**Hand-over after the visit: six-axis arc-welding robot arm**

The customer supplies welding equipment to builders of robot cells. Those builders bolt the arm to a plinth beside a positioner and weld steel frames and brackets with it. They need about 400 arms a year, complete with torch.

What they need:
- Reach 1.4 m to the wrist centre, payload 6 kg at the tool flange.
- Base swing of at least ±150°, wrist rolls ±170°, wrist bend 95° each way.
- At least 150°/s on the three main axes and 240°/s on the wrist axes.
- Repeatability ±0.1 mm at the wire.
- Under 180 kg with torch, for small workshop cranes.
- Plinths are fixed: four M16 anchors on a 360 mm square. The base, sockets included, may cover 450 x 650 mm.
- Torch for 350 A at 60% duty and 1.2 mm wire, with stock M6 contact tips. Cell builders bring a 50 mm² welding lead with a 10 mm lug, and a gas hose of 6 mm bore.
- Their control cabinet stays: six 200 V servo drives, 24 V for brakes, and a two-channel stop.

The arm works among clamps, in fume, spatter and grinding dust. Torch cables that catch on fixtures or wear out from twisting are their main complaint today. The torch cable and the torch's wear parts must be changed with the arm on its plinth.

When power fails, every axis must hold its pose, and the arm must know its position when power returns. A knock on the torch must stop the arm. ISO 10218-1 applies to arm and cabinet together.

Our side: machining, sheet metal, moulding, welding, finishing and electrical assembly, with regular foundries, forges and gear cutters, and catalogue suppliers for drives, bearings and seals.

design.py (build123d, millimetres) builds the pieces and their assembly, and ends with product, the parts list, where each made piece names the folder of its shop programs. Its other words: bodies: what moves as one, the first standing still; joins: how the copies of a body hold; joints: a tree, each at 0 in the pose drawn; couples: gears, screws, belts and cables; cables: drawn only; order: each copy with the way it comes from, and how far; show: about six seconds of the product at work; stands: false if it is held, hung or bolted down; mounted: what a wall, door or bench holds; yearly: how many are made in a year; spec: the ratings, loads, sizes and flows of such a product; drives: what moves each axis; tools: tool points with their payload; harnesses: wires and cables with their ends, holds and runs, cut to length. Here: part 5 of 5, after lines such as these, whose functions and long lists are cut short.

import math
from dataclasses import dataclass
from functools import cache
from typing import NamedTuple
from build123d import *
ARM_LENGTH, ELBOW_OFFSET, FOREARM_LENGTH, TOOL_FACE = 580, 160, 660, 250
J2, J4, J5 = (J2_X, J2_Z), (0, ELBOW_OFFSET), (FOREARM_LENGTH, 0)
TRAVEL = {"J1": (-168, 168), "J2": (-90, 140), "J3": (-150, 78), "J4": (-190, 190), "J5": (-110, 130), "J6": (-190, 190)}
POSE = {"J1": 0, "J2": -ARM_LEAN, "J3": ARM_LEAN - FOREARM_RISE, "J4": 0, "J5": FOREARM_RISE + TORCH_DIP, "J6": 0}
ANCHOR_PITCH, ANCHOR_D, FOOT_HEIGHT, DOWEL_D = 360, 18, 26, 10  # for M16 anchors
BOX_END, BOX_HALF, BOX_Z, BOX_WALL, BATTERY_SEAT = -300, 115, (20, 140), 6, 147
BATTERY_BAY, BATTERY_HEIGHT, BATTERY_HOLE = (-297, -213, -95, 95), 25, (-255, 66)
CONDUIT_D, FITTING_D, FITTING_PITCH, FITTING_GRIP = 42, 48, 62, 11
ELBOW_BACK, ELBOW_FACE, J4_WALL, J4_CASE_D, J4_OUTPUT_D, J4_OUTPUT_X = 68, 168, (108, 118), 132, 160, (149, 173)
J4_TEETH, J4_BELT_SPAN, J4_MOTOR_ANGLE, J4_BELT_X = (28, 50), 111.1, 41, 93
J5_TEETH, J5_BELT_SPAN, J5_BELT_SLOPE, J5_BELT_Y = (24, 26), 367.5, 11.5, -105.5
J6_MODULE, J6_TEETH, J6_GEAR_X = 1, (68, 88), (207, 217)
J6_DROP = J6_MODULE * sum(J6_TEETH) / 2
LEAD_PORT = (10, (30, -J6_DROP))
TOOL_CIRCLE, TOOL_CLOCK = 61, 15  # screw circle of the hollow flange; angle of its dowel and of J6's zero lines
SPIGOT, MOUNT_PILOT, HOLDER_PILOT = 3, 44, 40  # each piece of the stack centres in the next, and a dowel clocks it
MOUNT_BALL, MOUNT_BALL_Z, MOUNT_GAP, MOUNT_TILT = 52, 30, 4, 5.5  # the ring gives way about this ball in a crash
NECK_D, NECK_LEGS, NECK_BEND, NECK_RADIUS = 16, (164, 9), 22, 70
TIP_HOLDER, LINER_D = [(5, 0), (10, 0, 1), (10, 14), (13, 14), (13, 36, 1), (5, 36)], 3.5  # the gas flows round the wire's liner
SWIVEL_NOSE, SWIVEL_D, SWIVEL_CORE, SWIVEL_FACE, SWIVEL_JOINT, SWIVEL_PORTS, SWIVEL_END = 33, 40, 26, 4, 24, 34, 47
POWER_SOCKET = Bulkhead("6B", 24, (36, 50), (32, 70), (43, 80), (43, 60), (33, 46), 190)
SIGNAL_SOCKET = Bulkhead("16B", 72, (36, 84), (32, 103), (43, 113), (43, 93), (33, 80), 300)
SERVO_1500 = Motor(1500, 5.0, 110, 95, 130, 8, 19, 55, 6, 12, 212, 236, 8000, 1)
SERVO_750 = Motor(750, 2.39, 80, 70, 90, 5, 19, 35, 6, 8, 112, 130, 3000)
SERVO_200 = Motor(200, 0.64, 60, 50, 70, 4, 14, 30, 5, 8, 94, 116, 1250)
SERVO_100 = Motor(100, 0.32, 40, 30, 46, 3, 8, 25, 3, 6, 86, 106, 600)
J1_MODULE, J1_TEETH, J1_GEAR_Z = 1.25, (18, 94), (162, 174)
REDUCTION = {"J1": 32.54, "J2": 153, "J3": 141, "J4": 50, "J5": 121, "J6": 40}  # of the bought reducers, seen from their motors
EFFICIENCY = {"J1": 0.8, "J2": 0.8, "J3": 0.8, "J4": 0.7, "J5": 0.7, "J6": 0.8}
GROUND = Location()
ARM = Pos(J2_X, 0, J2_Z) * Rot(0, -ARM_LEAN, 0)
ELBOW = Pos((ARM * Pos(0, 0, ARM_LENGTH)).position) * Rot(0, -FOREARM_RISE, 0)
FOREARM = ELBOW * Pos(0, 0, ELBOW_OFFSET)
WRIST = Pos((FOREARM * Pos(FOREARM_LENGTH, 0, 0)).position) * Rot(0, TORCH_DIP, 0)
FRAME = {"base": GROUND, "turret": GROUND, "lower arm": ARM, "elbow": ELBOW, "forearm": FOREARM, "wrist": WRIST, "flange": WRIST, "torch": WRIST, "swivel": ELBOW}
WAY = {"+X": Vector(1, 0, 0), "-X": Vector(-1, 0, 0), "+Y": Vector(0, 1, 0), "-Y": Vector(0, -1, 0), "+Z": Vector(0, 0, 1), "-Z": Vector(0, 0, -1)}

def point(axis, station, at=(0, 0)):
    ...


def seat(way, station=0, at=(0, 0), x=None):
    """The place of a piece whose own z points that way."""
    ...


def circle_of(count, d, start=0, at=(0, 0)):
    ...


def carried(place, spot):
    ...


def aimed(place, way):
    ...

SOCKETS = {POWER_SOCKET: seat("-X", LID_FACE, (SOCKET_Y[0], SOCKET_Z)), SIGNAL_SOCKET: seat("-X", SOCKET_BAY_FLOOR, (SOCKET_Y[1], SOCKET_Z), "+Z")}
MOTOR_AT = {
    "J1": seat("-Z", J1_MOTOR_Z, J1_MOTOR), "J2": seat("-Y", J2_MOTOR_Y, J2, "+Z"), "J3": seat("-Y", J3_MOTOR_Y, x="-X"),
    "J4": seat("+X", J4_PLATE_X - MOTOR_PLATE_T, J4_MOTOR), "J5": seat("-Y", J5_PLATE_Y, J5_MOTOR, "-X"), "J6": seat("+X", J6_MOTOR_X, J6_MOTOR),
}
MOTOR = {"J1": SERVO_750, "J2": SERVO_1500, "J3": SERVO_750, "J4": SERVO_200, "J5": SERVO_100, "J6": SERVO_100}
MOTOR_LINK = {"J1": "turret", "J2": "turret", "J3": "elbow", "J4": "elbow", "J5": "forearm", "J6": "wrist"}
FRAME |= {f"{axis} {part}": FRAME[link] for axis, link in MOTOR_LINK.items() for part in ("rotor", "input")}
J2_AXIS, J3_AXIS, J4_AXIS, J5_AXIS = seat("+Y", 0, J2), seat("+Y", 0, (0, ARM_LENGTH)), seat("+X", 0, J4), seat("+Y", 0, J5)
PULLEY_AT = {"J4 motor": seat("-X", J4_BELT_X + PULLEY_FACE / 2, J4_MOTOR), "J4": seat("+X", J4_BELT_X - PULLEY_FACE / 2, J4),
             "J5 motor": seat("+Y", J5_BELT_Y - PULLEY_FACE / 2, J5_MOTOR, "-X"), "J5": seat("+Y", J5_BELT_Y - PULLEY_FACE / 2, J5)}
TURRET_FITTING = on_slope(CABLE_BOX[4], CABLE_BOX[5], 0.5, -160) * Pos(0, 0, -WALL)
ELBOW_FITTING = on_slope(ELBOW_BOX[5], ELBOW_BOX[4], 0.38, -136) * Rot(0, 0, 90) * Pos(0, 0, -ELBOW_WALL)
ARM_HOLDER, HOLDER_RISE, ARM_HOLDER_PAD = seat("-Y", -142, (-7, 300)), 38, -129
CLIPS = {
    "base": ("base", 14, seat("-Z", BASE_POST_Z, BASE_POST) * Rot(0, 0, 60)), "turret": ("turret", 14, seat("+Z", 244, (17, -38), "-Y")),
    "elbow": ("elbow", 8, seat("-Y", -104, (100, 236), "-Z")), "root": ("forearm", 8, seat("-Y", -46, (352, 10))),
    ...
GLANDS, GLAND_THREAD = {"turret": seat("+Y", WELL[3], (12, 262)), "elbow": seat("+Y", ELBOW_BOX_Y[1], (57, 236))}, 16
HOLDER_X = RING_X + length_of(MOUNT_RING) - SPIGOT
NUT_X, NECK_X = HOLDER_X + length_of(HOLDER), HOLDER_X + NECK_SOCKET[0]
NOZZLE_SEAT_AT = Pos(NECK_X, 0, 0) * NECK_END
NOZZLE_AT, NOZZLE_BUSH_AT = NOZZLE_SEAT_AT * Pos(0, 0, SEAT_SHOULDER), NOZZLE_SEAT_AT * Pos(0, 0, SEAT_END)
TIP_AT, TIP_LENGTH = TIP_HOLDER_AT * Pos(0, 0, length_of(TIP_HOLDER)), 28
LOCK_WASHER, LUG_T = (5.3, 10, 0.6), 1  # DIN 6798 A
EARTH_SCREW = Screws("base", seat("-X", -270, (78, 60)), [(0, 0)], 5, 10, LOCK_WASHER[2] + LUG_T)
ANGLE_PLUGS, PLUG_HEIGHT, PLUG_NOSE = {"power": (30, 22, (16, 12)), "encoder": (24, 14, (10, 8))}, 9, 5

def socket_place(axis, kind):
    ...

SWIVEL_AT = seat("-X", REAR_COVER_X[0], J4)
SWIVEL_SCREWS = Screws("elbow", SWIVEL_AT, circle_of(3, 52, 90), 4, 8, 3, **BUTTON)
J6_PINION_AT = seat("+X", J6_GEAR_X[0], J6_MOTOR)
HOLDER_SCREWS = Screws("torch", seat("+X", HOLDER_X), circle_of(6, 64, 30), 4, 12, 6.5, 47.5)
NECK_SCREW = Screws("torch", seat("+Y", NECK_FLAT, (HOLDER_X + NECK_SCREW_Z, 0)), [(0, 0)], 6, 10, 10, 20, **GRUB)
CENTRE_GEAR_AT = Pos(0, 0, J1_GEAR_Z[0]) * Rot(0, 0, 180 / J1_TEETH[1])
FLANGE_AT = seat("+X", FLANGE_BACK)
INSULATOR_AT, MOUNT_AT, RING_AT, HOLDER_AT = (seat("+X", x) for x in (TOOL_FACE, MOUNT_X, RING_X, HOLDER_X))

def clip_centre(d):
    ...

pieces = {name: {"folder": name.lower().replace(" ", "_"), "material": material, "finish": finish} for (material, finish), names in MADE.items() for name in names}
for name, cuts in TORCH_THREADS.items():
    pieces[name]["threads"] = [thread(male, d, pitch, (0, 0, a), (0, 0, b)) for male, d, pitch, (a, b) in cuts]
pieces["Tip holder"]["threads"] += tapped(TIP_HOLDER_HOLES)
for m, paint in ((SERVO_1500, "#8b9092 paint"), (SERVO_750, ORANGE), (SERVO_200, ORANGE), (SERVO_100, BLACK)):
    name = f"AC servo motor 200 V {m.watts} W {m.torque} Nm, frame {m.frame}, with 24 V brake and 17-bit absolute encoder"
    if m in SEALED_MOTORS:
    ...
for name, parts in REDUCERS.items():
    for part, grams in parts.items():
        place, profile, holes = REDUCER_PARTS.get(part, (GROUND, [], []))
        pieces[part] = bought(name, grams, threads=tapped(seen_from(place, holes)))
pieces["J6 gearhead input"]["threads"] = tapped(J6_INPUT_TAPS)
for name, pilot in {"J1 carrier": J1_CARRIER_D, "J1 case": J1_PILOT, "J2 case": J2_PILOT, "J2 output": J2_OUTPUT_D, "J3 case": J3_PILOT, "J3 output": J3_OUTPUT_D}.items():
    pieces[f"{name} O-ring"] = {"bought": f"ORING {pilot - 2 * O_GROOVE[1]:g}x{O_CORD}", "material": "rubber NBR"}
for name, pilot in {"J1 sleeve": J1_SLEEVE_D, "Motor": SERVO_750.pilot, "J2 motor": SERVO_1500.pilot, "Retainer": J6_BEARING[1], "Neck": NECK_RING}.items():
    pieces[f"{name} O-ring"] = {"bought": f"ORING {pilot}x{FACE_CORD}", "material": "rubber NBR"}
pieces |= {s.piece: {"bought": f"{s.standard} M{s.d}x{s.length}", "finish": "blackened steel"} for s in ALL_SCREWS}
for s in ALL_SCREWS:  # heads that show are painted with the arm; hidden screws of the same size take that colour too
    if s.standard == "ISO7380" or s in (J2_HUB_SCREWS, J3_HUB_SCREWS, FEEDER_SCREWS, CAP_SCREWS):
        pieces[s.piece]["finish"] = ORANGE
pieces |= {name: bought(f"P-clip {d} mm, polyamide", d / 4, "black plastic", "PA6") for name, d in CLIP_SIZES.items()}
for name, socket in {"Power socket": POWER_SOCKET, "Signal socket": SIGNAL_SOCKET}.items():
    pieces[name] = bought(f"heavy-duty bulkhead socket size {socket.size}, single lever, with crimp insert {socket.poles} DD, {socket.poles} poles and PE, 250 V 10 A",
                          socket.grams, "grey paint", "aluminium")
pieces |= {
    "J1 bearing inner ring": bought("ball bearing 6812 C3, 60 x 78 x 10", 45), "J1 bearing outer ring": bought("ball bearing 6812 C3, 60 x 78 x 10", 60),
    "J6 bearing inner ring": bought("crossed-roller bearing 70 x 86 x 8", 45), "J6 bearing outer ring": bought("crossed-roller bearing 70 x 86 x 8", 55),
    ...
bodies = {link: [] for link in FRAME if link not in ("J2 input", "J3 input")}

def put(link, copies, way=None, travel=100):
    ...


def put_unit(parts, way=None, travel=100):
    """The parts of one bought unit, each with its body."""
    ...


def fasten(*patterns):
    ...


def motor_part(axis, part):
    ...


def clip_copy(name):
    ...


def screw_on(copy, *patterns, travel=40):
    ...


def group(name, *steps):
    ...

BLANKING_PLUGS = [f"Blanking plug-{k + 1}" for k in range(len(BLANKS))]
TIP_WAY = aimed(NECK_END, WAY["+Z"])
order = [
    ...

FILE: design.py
    put("elbow", SWIVEL_SCREWS.copies, "-X", 60), put("elbow", "Inlet nut-1", "-X", 20), *[put("elbow", f"Stud {part}-1", "+Z", 30) for part in ("washer", "nut", "boot")],
    group("torch", put("torch", "Torch body-1"), put("torch", "Dowel-6", "+X"), put("torch", "Dowel-7", "+Z"), put("torch", "Torch holder-1", "+X"), put("torch", "Torch nut-1", "+X")),
    *screw_on("@torch", HOLDER_SCREWS),
    group("neck", put_unit({f"{name}-1": "torch" for name in ("Neck conductor", "Neck insulation", "Torch neck", "Nozzle seat")}), put("torch", "Neck O-ring-1", "-X")),
    put("torch", "@neck", "+X"), *fasten(NECK_SCREW), put("torch", "Blanking plug-6", "+Y"),
    *[put("torch", f"{name}-1", TIP_WAY) for name in ("Tip holder", "Contact tip", "Nozzle bush", "Nozzle")],
]

# ================================================================ joints and drives
AXES = {"J1": ("base", "turret", GROUND), "J2": ("turret", "lower arm", J2_AXIS), "J3": ("lower arm", "elbow", ARM * J3_AXIS),
        "J4": ("elbow", "forearm", FOREARM * seat("+X", J4_OUTPUT_X[0])), "J5": ("forearm", "wrist", FOREARM * J5_AXIS), "J6": ("wrist", "flange", WRIST * FLANGE_AT)}
STAGE = {axis: large / small for axis, (small, large) in {"J1": J1_TEETH, "J4": J4_TEETH, "J5": J5_TEETH, "J6": J6_TEETH}.items()}
GEAR_RATING = {"J1": 490, "J2": 412, "J3": 167, "J4": 76, "J5": 31, "J6": 20}  # N m at the joint: the reducers' catalogue ratings, the cycloidal ones at 15 rpm
PEAK = {"J1": 900, "J2": 1030, "J3": 412, "J4": 120, "J5": 70, "J6": 30}  # N m: up to three times the motor's rating, or the reducer's limit
TOP_RPM = {"J1": 5000, "J2": 4500, "J3": 4800, "J4": 5900, "J5": 6000, "J6": 5100}


def hinge(name, on, moves, place):
    return {"name": name, "type": "hinge", "on": on, "moves": moves, "at": tuple(place.position), "axis": tuple(aimed(place, WAY["+Z"]))}


def shaft(axis, part, spot):
    """A rotor or gear shaft: parallel to its joint, and turning without end."""
    return hinge(f"{axis} {part}", MOTOR_LINK[axis], f"{axis} {part}", AXES[axis][2]) | {"at": tuple((FRAME[MOTOR_LINK[axis]] * spot).position)}


def couple(follows, drive, ratio, *between, **how):
    return {"follows": follows, "drive": drive, "ratio": ratio, "between": between, **how}


# The ranges are the controller's, which also keeps the folded arm off the turret and the floor; J1, J2, J3 and J5 have stops a few degrees beyond them.
joints = [hinge(axis, *AXES[axis]) | {"range": [end - POSE[axis] for end in TRAVEL[axis]]} for axis in AXES]
joints += [shaft(axis, "rotor", MOTOR_AT[axis]) for axis in AXES]
joints += [shaft("J1", "input", CENTRE_GEAR_AT), shaft("J4", "input", PULLEY_AT["J4"]), shaft("J5", "input", PULLEY_AT["J5"]), shaft("J6", "input", J6_PINION_AT)]
# The swivel has no drive: the torch cable turns it, by J4 and J6 together.
joints += [hinge("swivel", "elbow", "swivel", ELBOW * SWIVEL_AT * Rot(180, 0, 0)) | {"range": [a + b for a, b in zip(TRAVEL["J4"], TRAVEL["J6"])]},
           hinge("crash give", "flange", "torch", WRIST * MOUNT_AT * Pos(0, 0, MOUNT_BALL_Z))
           | {"type": "ball", "range": dict.fromkeys(("tilt", "lean", "turn"), [-MOUNT_TILT, MOUNT_TILT]), "holds_by": ["Mount ring-1", "Torch mount-1"]}]
couples = [
    couple("J1 input", "J1", -REDUCTION["J1"], "J1 reducer input-1", "J1 reducer carrier-1", unit=True),
    couple("J1 rotor", "J1 input", -STAGE["J1"], "J1 pinion-1", "Centre gear-1"),
    couple("J2 rotor", "J2", REDUCTION["J2"], "J2 reducer input-1", "J2 reducer output-1", unit=True),
    couple("J3 rotor", "J3", -REDUCTION["J3"], "J3 reducer input-1", "J3 reducer output-1", unit=True),
    couple("J4 input", "J4", -REDUCTION["J4"], "J4 reducer input-1", "J4 reducer output-1", unit=True),
    couple("J4 rotor", "J4 input", STAGE["J4"], "J4 motor pulley-1", "J4 pulley-1", belt="J4 belt-1"),
    couple("J5 input", "J5", REDUCTION["J5"], "J5 reducer input-1", "J5 reducer output-1", unit=True),
    couple("J5 rotor", "J5 input", STAGE["J5"], "J5 motor pulley-1", "J5 pulley-1", belt="J5 belt-1"),
    couple("J6 input", "J6", -STAGE["J6"], "J6 pinion-1", "Ring gear-1"),
    couple("J6 rotor", "J6 input", REDUCTION["J6"], "J6 gearhead input-1", "J6 gearhead output-1", unit=True),
]
RATIO = {axis: REDUCTION[axis] * STAGE.get(axis, 1) for axis in AXES}
drives = [{"joint": axis, "by": [motor_part(axis, "stator"), motor_part(axis, "rotor")],
           "rated": min(round(MOTOR[axis].torque * RATIO[axis] * EFFICIENCY[axis]), GEAR_RATING[axis]),
           "peak": PEAK[axis], "speed": round(TOP_RPM[axis] * 6 / RATIO[axis]), "brake": True} for axis in AXES]

# ================================================================ wiring
# Supplies, all but those of the turn counters and the torch from the controller's cabinet, whose two-channel stop takes the torque off the drives and drops the brakes:
#   motors: six 200 V three-phase drives, through the power socket (U, V, W and earth for each axis); 7.5 A on J2, 4 A on J1 and J3, 1.5 A or less on J4 to J6
#   brakes: 24 V, 3 A in all, one switched pair for each axis, through the last twelve poles of the signal socket
#   encoders: 5 V, 0.1 A each, and a screened serial pair for each axis, through the signal socket; the screens go on to the cabinet's earth
#   turn counters: 3.6 V from the battery board, joined to the encoder cables at the signal socket
#   torch: 12 to 36 V, 350 A at 60% duty, from the user's welding lead at the M10 stud of the swivel behind J4, and with wire and gas through the torch cable
#   crash switch: 24 V, 20 mA, closed at rest, along the torch cable, over the swivel's tracks and through the signal socket to the stop circuit
# The harness is of loose, fine-stranded wires and thin screened pairs, with a jacket where it runs outside or through a cored duct.
# At J1 and J5 a greased coil round the axis opens and closes with the joint.
MOTOR_WIRE = {SERVO_1500: ("AWG16", 7.5, 0.8), SERVO_750: ("AWG20", 4, 0.45), SERVO_200: ("AWG22", 1.5, 0.35), SERVO_100: ("AWG24", 1.1, 0.3)}  # size, motor and brake amps


def spot(link, *xyz):
    return list(carried(FRAME[link], xyz))


def end_on(copy, by, place, at, out, row="+Y", **more):
    return {"on": copy, "by": by, "at": list(carried(place, at)), "out": list(aimed(place, WAY[out])), "row": list(aimed(place, WAY[row])), **more}


def held_by(copy, place, at, along):
    return {"by": copy, "at": list(carried(place, at)), "along": list(aimed(place, WAY[along]))}


def breakout(link, at, along):
    return {"at": spot(link, *at), "along": list(aimed(FRAME[link], Vector(along).normalized()))}


def socket_end(socket, copy):
    """The insert's contacts are its numbered poles and its PE terminal."""
    return end_on("Connector lid-1", f"heavy-duty {socket.poles + 1}", SOCKETS[socket], (0, 0, -16), "-Z", drawn=copy, amps=10, keyed=f"size {socket.size}")


ends = {"X1": socket_end(POWER_SOCKET, "Power socket-1"), "X2": socket_end(SIGNAL_SOCKET, "Signal socket-1"),
        "battery": {"board": "Battery board-1", "ref": "J1", "fitted_in_place": True},
        "earth": end_on(EARTH_SCREW.copies[0], "ring M5", EARTH_SCREW.face, (0, 0, LOCK_WASHER[2]), "-X", "+Z"),
        "swivel": end_on("Swivel housing-1", "M8 3", ELBOW * SWIVEL_AT, (20, 0, 22), "+X", fitted_in_place=True)}
# J5 and J6 are fed through two plug pairs in the elbow's box, so that the forearm comes off, and the J4 belt out, with the arm's harness in place.
forearm_ends = {}
for name, plug, y in (("X3", "Micro-Fit 2x6", -154), ("X4", "Micro-Fit 2x7", -143)):
    for table, other, out in ((ends, "Forearm", "-Z"), (forearm_ends, "Arm", "+Z")):
        table[name] = {"by": plug, "body": "elbow", "at": spot("elbow", 117, y, 228), "out": list(aimed(ELBOW, WAY[out])), "row": list(aimed(ELBOW, WAY["+X"])),
                       "mates": f"{other}.{name}", "fitted_in_place": True}
FINE, CRASH_NETS = "PTFE flex", list(enumerate(("CRASH+", "CRASH-"), 1))
wires = [["PE", "X1.PE", "earth.1", "2.5 mm2 green-yellow"], *[[net, f"X2.{42 + pin}", f"swivel.{pin}", f"AWG26 grey {FINE}", 0.02] for pin, net in CRASH_NETS]]
cables, forearm_wires, forearm_cables = [], [], []


def leads(pins, start, end, skip=(0, 0)):
    return [[net, f"{start}.{skip[0] + pin}", f"{end}.{skip[1] + pin}", f"{wire} {FINE}", load] for pin, (net, wire, load) in pins.items()]


def screened_pair(pins, start, end, skip=(0, 0)):
    return {"kind": "3x0.14 screened robot cable, twisted pair and drain", "d": 2.2, "from": start, "to": end,
            "cores": [[net, str(skip[0] + pin), str(skip[1] + pin), wire.split()[1], load] for pin, (net, wire, load) in pins.items()]}


for k, (axis, m) in enumerate(MOTOR.items()):
    beyond = k - 4  # counts the axes behind the plug pairs
    for kind, part, plug in (("power", "frame", "Mini-Fit 2x3" if m.watts > 200 else "Micro-Fit 2x3"), ("encoder", "encoder", "Micro-Fit 2x4")):
        if axis == "J2":
            ends[f"J2 {kind}"] = end_on(motor_part(axis, part), plug, socket_place(axis, kind), (PLUG_HEIGHT / 2, ANGLE_PLUGS[kind][0] / 2, 0), "+Y", "+Z",
                                        drawn=f"{kind.title()} plug-1", fitted_in_place=True)
        else:
            (ends if beyond < 0 else forearm_ends)[f"{axis} {kind}"] = end_on(motor_part(axis, part), plug, socket_place(axis, kind), (0, 0, 0), "+X", fitted_in_place=True)
    size, amps, brake_amps = MOTOR_WIRE[m]
    power = {1: (f"{axis} U", f"{size} red", amps), 2: (f"{axis} V", f"{size} white", amps), 3: (f"{axis} W", f"{size} black", amps), 4: ("PE", f"{size} green-yellow", 0)}
    brake = {1: (f"{axis} BRAKE+", "AWG24 yellow", brake_amps), 2: (f"{axis} BRAKE-", "AWG24 blue", brake_amps)}
    before_brake = SIGNAL_SOCKET.poles - 2 * (len(MOTOR) - k)
    supply = {1: (f"{axis} +5V", "AWG26 red", 0.1), 2: ("GND", "AWG26 black", 0.1), 5: (f"BAT{k + 1}", "AWG26 orange", 0.001), 6: ("GND", "AWG26 brown", 0.001)}
    serial = {3: (f"{axis} SD+", "AWG26 blue", 0.02), 4: (f"{axis} SD-", "AWG26 violet", 0.02), 7: (f"{axis} SCREEN", "AWG26 grey", 0)}
    wires += [[f"BAT{k + 1}", f"battery.{2 * k + 1}", f"X2.{7 * k + 5}", "AWG26 orange", 0.001], ["GND", f"battery.{2 * k + 2}", f"X2.{7 * k + 6}", "AWG26 brown", 0.001]]
    if beyond < 0:
        wires += leads(power, "X1", f"{axis} power", (4 * k, 0)) + leads(brake, "X2", f"{axis} power", (before_brake, 4)) + leads(supply, "X2", f"{axis} encoder", (7 * k, 0))
        cables.append(screened_pair(serial, "X2", f"{axis} encoder", (7 * k, 0)))
    else:
        wires += leads(power, "X1", "X3", (4 * k, 6 * beyond)) + leads(brake, "X2", "X3", (before_brake, 6 * beyond + 4)) + leads(supply, "X2", "X4", (7 * k, 7 * beyond))
        cables.append(screened_pair(serial, "X2", "X4", (7 * k, 7 * beyond)))
        forearm_wires += leads(power, "X3", f"{axis} power", (6 * beyond, 0)) + leads(brake, "X3", f"{axis} power", (6 * beyond + 4, 4))
        forearm_wires += leads(supply, "X4", f"{axis} encoder", (7 * beyond, 0))
        forearm_cables.append(screened_pair(serial, "X4", f"{axis} encoder", (7 * beyond, 0)))
for kind in ("power", "encoder"):  # J6's plugs are angled, and lie under the hood of its cover
    forearm_ends[f"J6 {kind}"]["exit"] = list(aimed(WRIST, WAY["+X"]))

forearm_holds = {f"{name} clip": held_by(clip_copy(name), FRAME[link] * place, (0, *clip_centre(d)), "+X") for name, (link, d, place) in CLIPS.items()}
holds = {name: forearm_holds.pop(name) for name in ("base clip", "turret clip", "J2 lead clip", "J3 lead clip")}
holds |= {f"{link} gland": held_by(f"Gland-{k + 1}", FRAME[link] * place, (0, 0, 6), "+Z") for k, (link, place) in enumerate(GLANDS.items())}
holds |= {"turret fitting": held_by("Conduit fitting-1", TURRET_FITTING, (0, 0, 0), "+Z"), "arm clamp": held_by("Conduit holder-1", ARM * ARM_HOLDER, (0, 0, HOLDER_RISE), "+Y"),
          "elbow fitting": held_by("Conduit fitting-2", ELBOW * ELBOW_FITTING, (0, 0, 0), "-Z"),
          "J1 fork": breakout("turret", (14, 0, 282), (0, 1, 0.3)), "J2 fork": breakout("turret", (86, 150, 470), (0.2, 1, 0.4)),
          "elbow fork": breakout("elbow", (117, -143, 186), (0, 0, 1)), "J3 fork": breakout("elbow", (10, 140, 130), (-0.4, 0.4, -1))}
forearm_holds["J6 fork"] = breakout("wrist", (88, 32, -J6_DROP), (-1, 0, 0))


def coil(link, axis, centre, angles, radii, stations):
    """Points of a spiral round a joint, every 45 degrees: each of angle, radius and station runs from its first value to its second."""
    count = round(abs(angles[1] - angles[0]) / 45)
    steps = [[a + (b - a) * k / count for a, b in (angles, radii, stations)] for k in range(count + 1)]
    return [spot(link, *point(axis, station, circle_of(1, 2 * radius, angle, centre)[0])) for angle, radius, station in steps]


def sleeved(*via):
    return {"via": list(via), "cover": "braid"}


def jacketed(*via):
    return {"via": list(via), "cover": "sleeve"}


HOSE = f"sleeve {CONDUIT_D - 1}"  # a smooth protective hose, clamped in the arm; the slack for J2 all lies in its lower bow
runs = [
    sleeved("X1", 275, [-200, 60, 56], "base clip"), sleeved("X2", 260, [-200, 40, 56], "base clip"), ["X1", 135, "earth"], sleeved("X2", 175, [*BATTERY_HOLE, BOX_Z[1]], "battery"),
    sleeved("base clip", 1270, *coil("base", "Z", (0, 0), (250, 745), (130, 58), (22, 20)), [22, 26, 28], [0, 0, 90], [0, 0, 195], "turret clip"),
    sleeved("turret clip", 175, [4, -84, 252], [32, -90, 268], [30, -50, 274], "J1 fork"), ["J1 fork", 45, "J1 power"], ["J1 fork", 90, "J1 encoder"],
    sleeved("J1 fork", 78, "turret gland"), jacketed("turret gland", 180, [45, 105, 300], "J2 lead clip"), jacketed("J2 lead clip", 150, "J2 fork"),
    jacketed("J2 fork", 95, "J2 power"), jacketed("J2 fork", 165, "J2 encoder"),
    sleeved("turret clip", 235, [20, -90, 215], [62, -128, 200], "turret fitting"),
    {"via": ["turret fitting", 470, [118, -170, 360], [90, -172, 480], "arm clamp"], "cover": HOSE},
    {"via": ["arm clamp", 464, spot("elbow", -6, -174, -60), spot("elbow", 14, -158, 33), "elbow fitting"], "cover": HOSE},
    sleeved("elbow fitting", 59, "elbow fork"), sleeved("elbow fork", 130, spot("elbow", 80, -135, 236), "elbow gland"),
    jacketed("elbow gland", 210, spot("elbow", 52, 20, 210), "J3 lead clip"), jacketed("J3 lead clip", 80, "J3 fork"), jacketed("J3 fork", 105, "swivel"),
    jacketed("J3 fork", 175, "J3 power"), jacketed("J3 fork", 80, "J4 power"), jacketed("J3 fork", 190, "J3 encoder"), jacketed("J3 fork", 100, "J4 encoder"),
    ["elbow fork", 38, "X3"], ["elbow fork", 34, "X4"],
]
forearm_runs = [
    ["X3", 100, spot("elbow", 104, -135, 270), "elbow clip"], ["X4", 82, spot("elbow", 102, -126, 263), "elbow clip"],
    sleeved("elbow clip", 455, spot("elbow", 86, -70, 184), *[spot("forearm", *at) for at in ((78, -30, 10), (130, -19.5, 0), (260, -20, 0), (305, -42, -3))], "root clip"),
    ["root clip", 155, spot("forearm", 392, -55, -12), spot("forearm", 345, -55, -32), "J5 lead clip"],
    *[sleeved("J5 lead clip", length, spot("forearm", 248, -52, -10), spot("forearm", x, -50, 55), f"J5 {kind}") for kind, length, x in (("power", 170, 245), ("encoder", 210, 238))],
    sleeved("root clip", 110, "beam clip"), sleeved("beam clip", 155, "tip clip"),
    sleeved("tip clip", 620, *coil("forearm", "Y", J5, (100, -530), (36, 26), (-116, -121)), spot("forearm", 651, -121, 10), spot("forearm", FOREARM_LENGTH, -90, 0),
            spot("wrist", 25, -42, 0), "wrist clip"),
    jacketed("wrist clip", 235, *[spot("wrist", *at) for at in ((140, -44, -10), (160, -34, -29), (164, -15, -47), (166, 10, -51), (160, 26, -69), (138, *LEAD_PORT[1]))], "J6 fork"),
    ["J6 fork", 38, "J6 power"], ["J6 fork", 72, spot("wrist", 50, 36, -J6_DROP), "J6 encoder"],
]
TORCH_CABLE = {"kind": "black torch hose 16x6 with copper braid, wire liner and two control cores", "d": 16}
harnesses = [
    {"name": "Arm", "after": "Battery board-1", "ends": ends, "holds": holds, "runs": runs, "wires": wires, "cables": cables},
    {"name": "Forearm", "after": "Battery board-1", "ends": forearm_ends, "holds": forearm_holds, "runs": forearm_runs, "wires": forearm_wires, "cables": forearm_cables},
    # Its two control cores leave the jacket short of each fitting.
    {"name": "Torch", "after": "@crash mount",
     "ends": {"feeder": end_on("Swivel spindle-1", "fitting", ELBOW * SWIVEL_AT, (0, 0, SWIVEL_FACE), "-Z"), "torch": end_on("Torch body-1", "fitting", WRIST, (HOLDER_X, 0, 0), "-X"),
              "tracks": end_on("Swivel spindle-1", "solder", ELBOW * SWIVEL_AT, (10, 0, SWIVEL_FACE), "-Z", pitch=2),
              "switch": end_on("Torch mount-1", "lead", WRIST * MOUNT_AT, (19, 0, -SPIGOT), "-Z", pitch=2),
              "feeder strip": {"by": "strip", "body": "swivel", **breakout("forearm", (100, 0, 0), (1, 0, 0))},
              "torch strip": {"by": "strip", "body": "flange", **breakout("wrist", (236, 0, 0), (1, 0, 0))}},
     "runs": [["feeder", 42, "feeder strip"], ["tracks", 45, "feeder strip"], ["feeder strip", 822, spot("forearm", 340, 0, 0), spot("forearm", 640, 70, -30), "torch strip"],
              ["torch strip", 78, "torch"], ["torch strip", 36, "switch"]],
     "wires": [[net, f"{end}.{pin}", f"{strip} strip.{pin}", f"AWG26 grey {FINE}", 0.02] for pin, net in CRASH_NETS for end, strip in (("tracks", "feeder"), ("switch", "torch"))],
     "cables": [*[TORCH_CABLE | {"from": end, "to": f"{end} strip"} for end in ("feeder", "torch")],
                TORCH_CABLE | {"from": "feeder strip", "to": "torch strip", "cores": [[net, str(pin), str(pin), "grey 0.14 mm2", 0.02] for pin, net in CRASH_NETS]}]},
]
# The coiled steel liner leads the welding wire from the torch cable through the neck to the contact tip.
LINER_WAY = [HOLDER_AT, seat("+X", NECK_X + NECK_LEGS[0]), NOZZLE_SEAT_AT * Pos(0, 0, -NECK_LEGS[1]), TIP_AT * Pos(0, 0, -7)]
liner = {"d": LINER_D, "finish": "steel", "through": [["torch", list((WRIST * place).position), list(aimed(WRIST * place, WAY["+Z"]))] for place in LINER_WAY]}


# ================================================================ at work: a fillet weld along 1200 mm, round a corner and on, 320 mm over the floor
APPROACH, RETREAT = (-21, 35, 28, -50, -41, 60), (9, 54, 7, 49, 19, -135)
SEAM = [(-25, 41, 31, -64, -53, 60), (-10, 33, 34, -30, -44, 30), (0, 30, 34, 0, -40, 0), (10, 33, 34, 30, -44, -30),
        (25, 41, 31, 64, -53, -60), (13, 51, 21, 68, -15, -100), (12, 55, 14, 53, 10, -135)]


def reach(pose, seconds):
    move = dict(zip(AXES, pose))
    return {"move": move | {"swivel": move["J4"] + move["J6"]}, "seconds": seconds}


product = {
    "name": "Six-axis hollow-wrist arc welding robot",
    "yearly": 400,
    "pieces": pieces,
    "bodies": bodies,
    "joins": [["J1 lip seal-1", "Turret-1", "press"], ["J1 bearing outer ring-1", "Turret-1", "press"], ["J1 bearing inner ring-1", "J1 reducer input-1", "press"],
              ["J6 lip seal-1", "Bearing retainer-1", "press"], ["Dowel-1", "Wrist body-1", "press"], ["Dowel-2", "Wrist body-1", "press"], ["Dowel-3", "Flange-1", "press"],
              *[[plug, "Forearm-1", "press"] for plug in BLANKING_PLUGS], ["Blanking plug-6", "Torch holder-1", "press"], ["Bore lip seal-1", "Wrist body-1", "press"],
              ["Dowel-4", "Torch mount-1", "press"], ["Dowel-5", "Mount ring-1", "press"], ["Dowel-6", "Torch body-1", "press"], ["Dowel-7", "Torch body-1", "press"],
              ["J1 stop pin-1", "Base-1", "press"], ["J1 buffer-1", "J1 stop pin-1", "press"], ["J5 stop pin-1", "Forearm-1", "press"], ["J5 buffer-1", "J5 stop pin-1", "press"],
              ["Bore grommet-1", "Forearm-1", "press"], ["Guide tube-1", "Bore grommet-1", "press"], ["J1 liner-1", "J1 sleeve-1", "press"],
              ["Stud boot-1", "Stud nut-1", "press"],
              ["Gear cap-1", "Wrist body-1", "glue"], ["J6 gearhead-1", "Wrist body-1", "glue"]],  # anaerobic flange sealant on the screwed joints of the J6 gear case
    "joints": joints,
    "couples": couples,
    "drives": drives,
    "tools": [{"on": "Flange-1", "at": tuple(carried(WRIST, (TOOL_FACE, 0, 0))), "payload_kg": 6}],
    "cables": [liner],
    "harnesses": harnesses,
    "order": order,
    "show": [reach(APPROACH, 1.3), reach(SEAM[0], 0.4), *[reach(pose, 0.55) | {"steady": True} for pose in SEAM[1:]], reach(RETREAT, 0.4), reach([0] * 6, 1.3)],
    "stands": False,
    "mounted": ["Base-1"],
    "spec": {
        "grams": 161000,
        "size": [1130, 540, 1420], "volts": 200, "watts": sum(m.watts for m in MOTOR.values()),
        "mates": [["Base-1", f"holes {ANCHOR_PITCH}"], ["Flange-1", f"PCD {TOOL_CIRCLE}"], ["Tip holder-1", "M6"]],
        "flows": [{"of": "shielding gas", "bar": 0.2, "bore": 2, "in": tuple(carried(WRIST, (HOLDER_X + 3, 0, 0))), "out": tuple(carried(WRIST * NOZZLE_AT, (5, 0, 61)))}],
        "loads": [{"on": "Flange-1", "newtons": 60, "way": [0, 0, -1]}],
    },
}
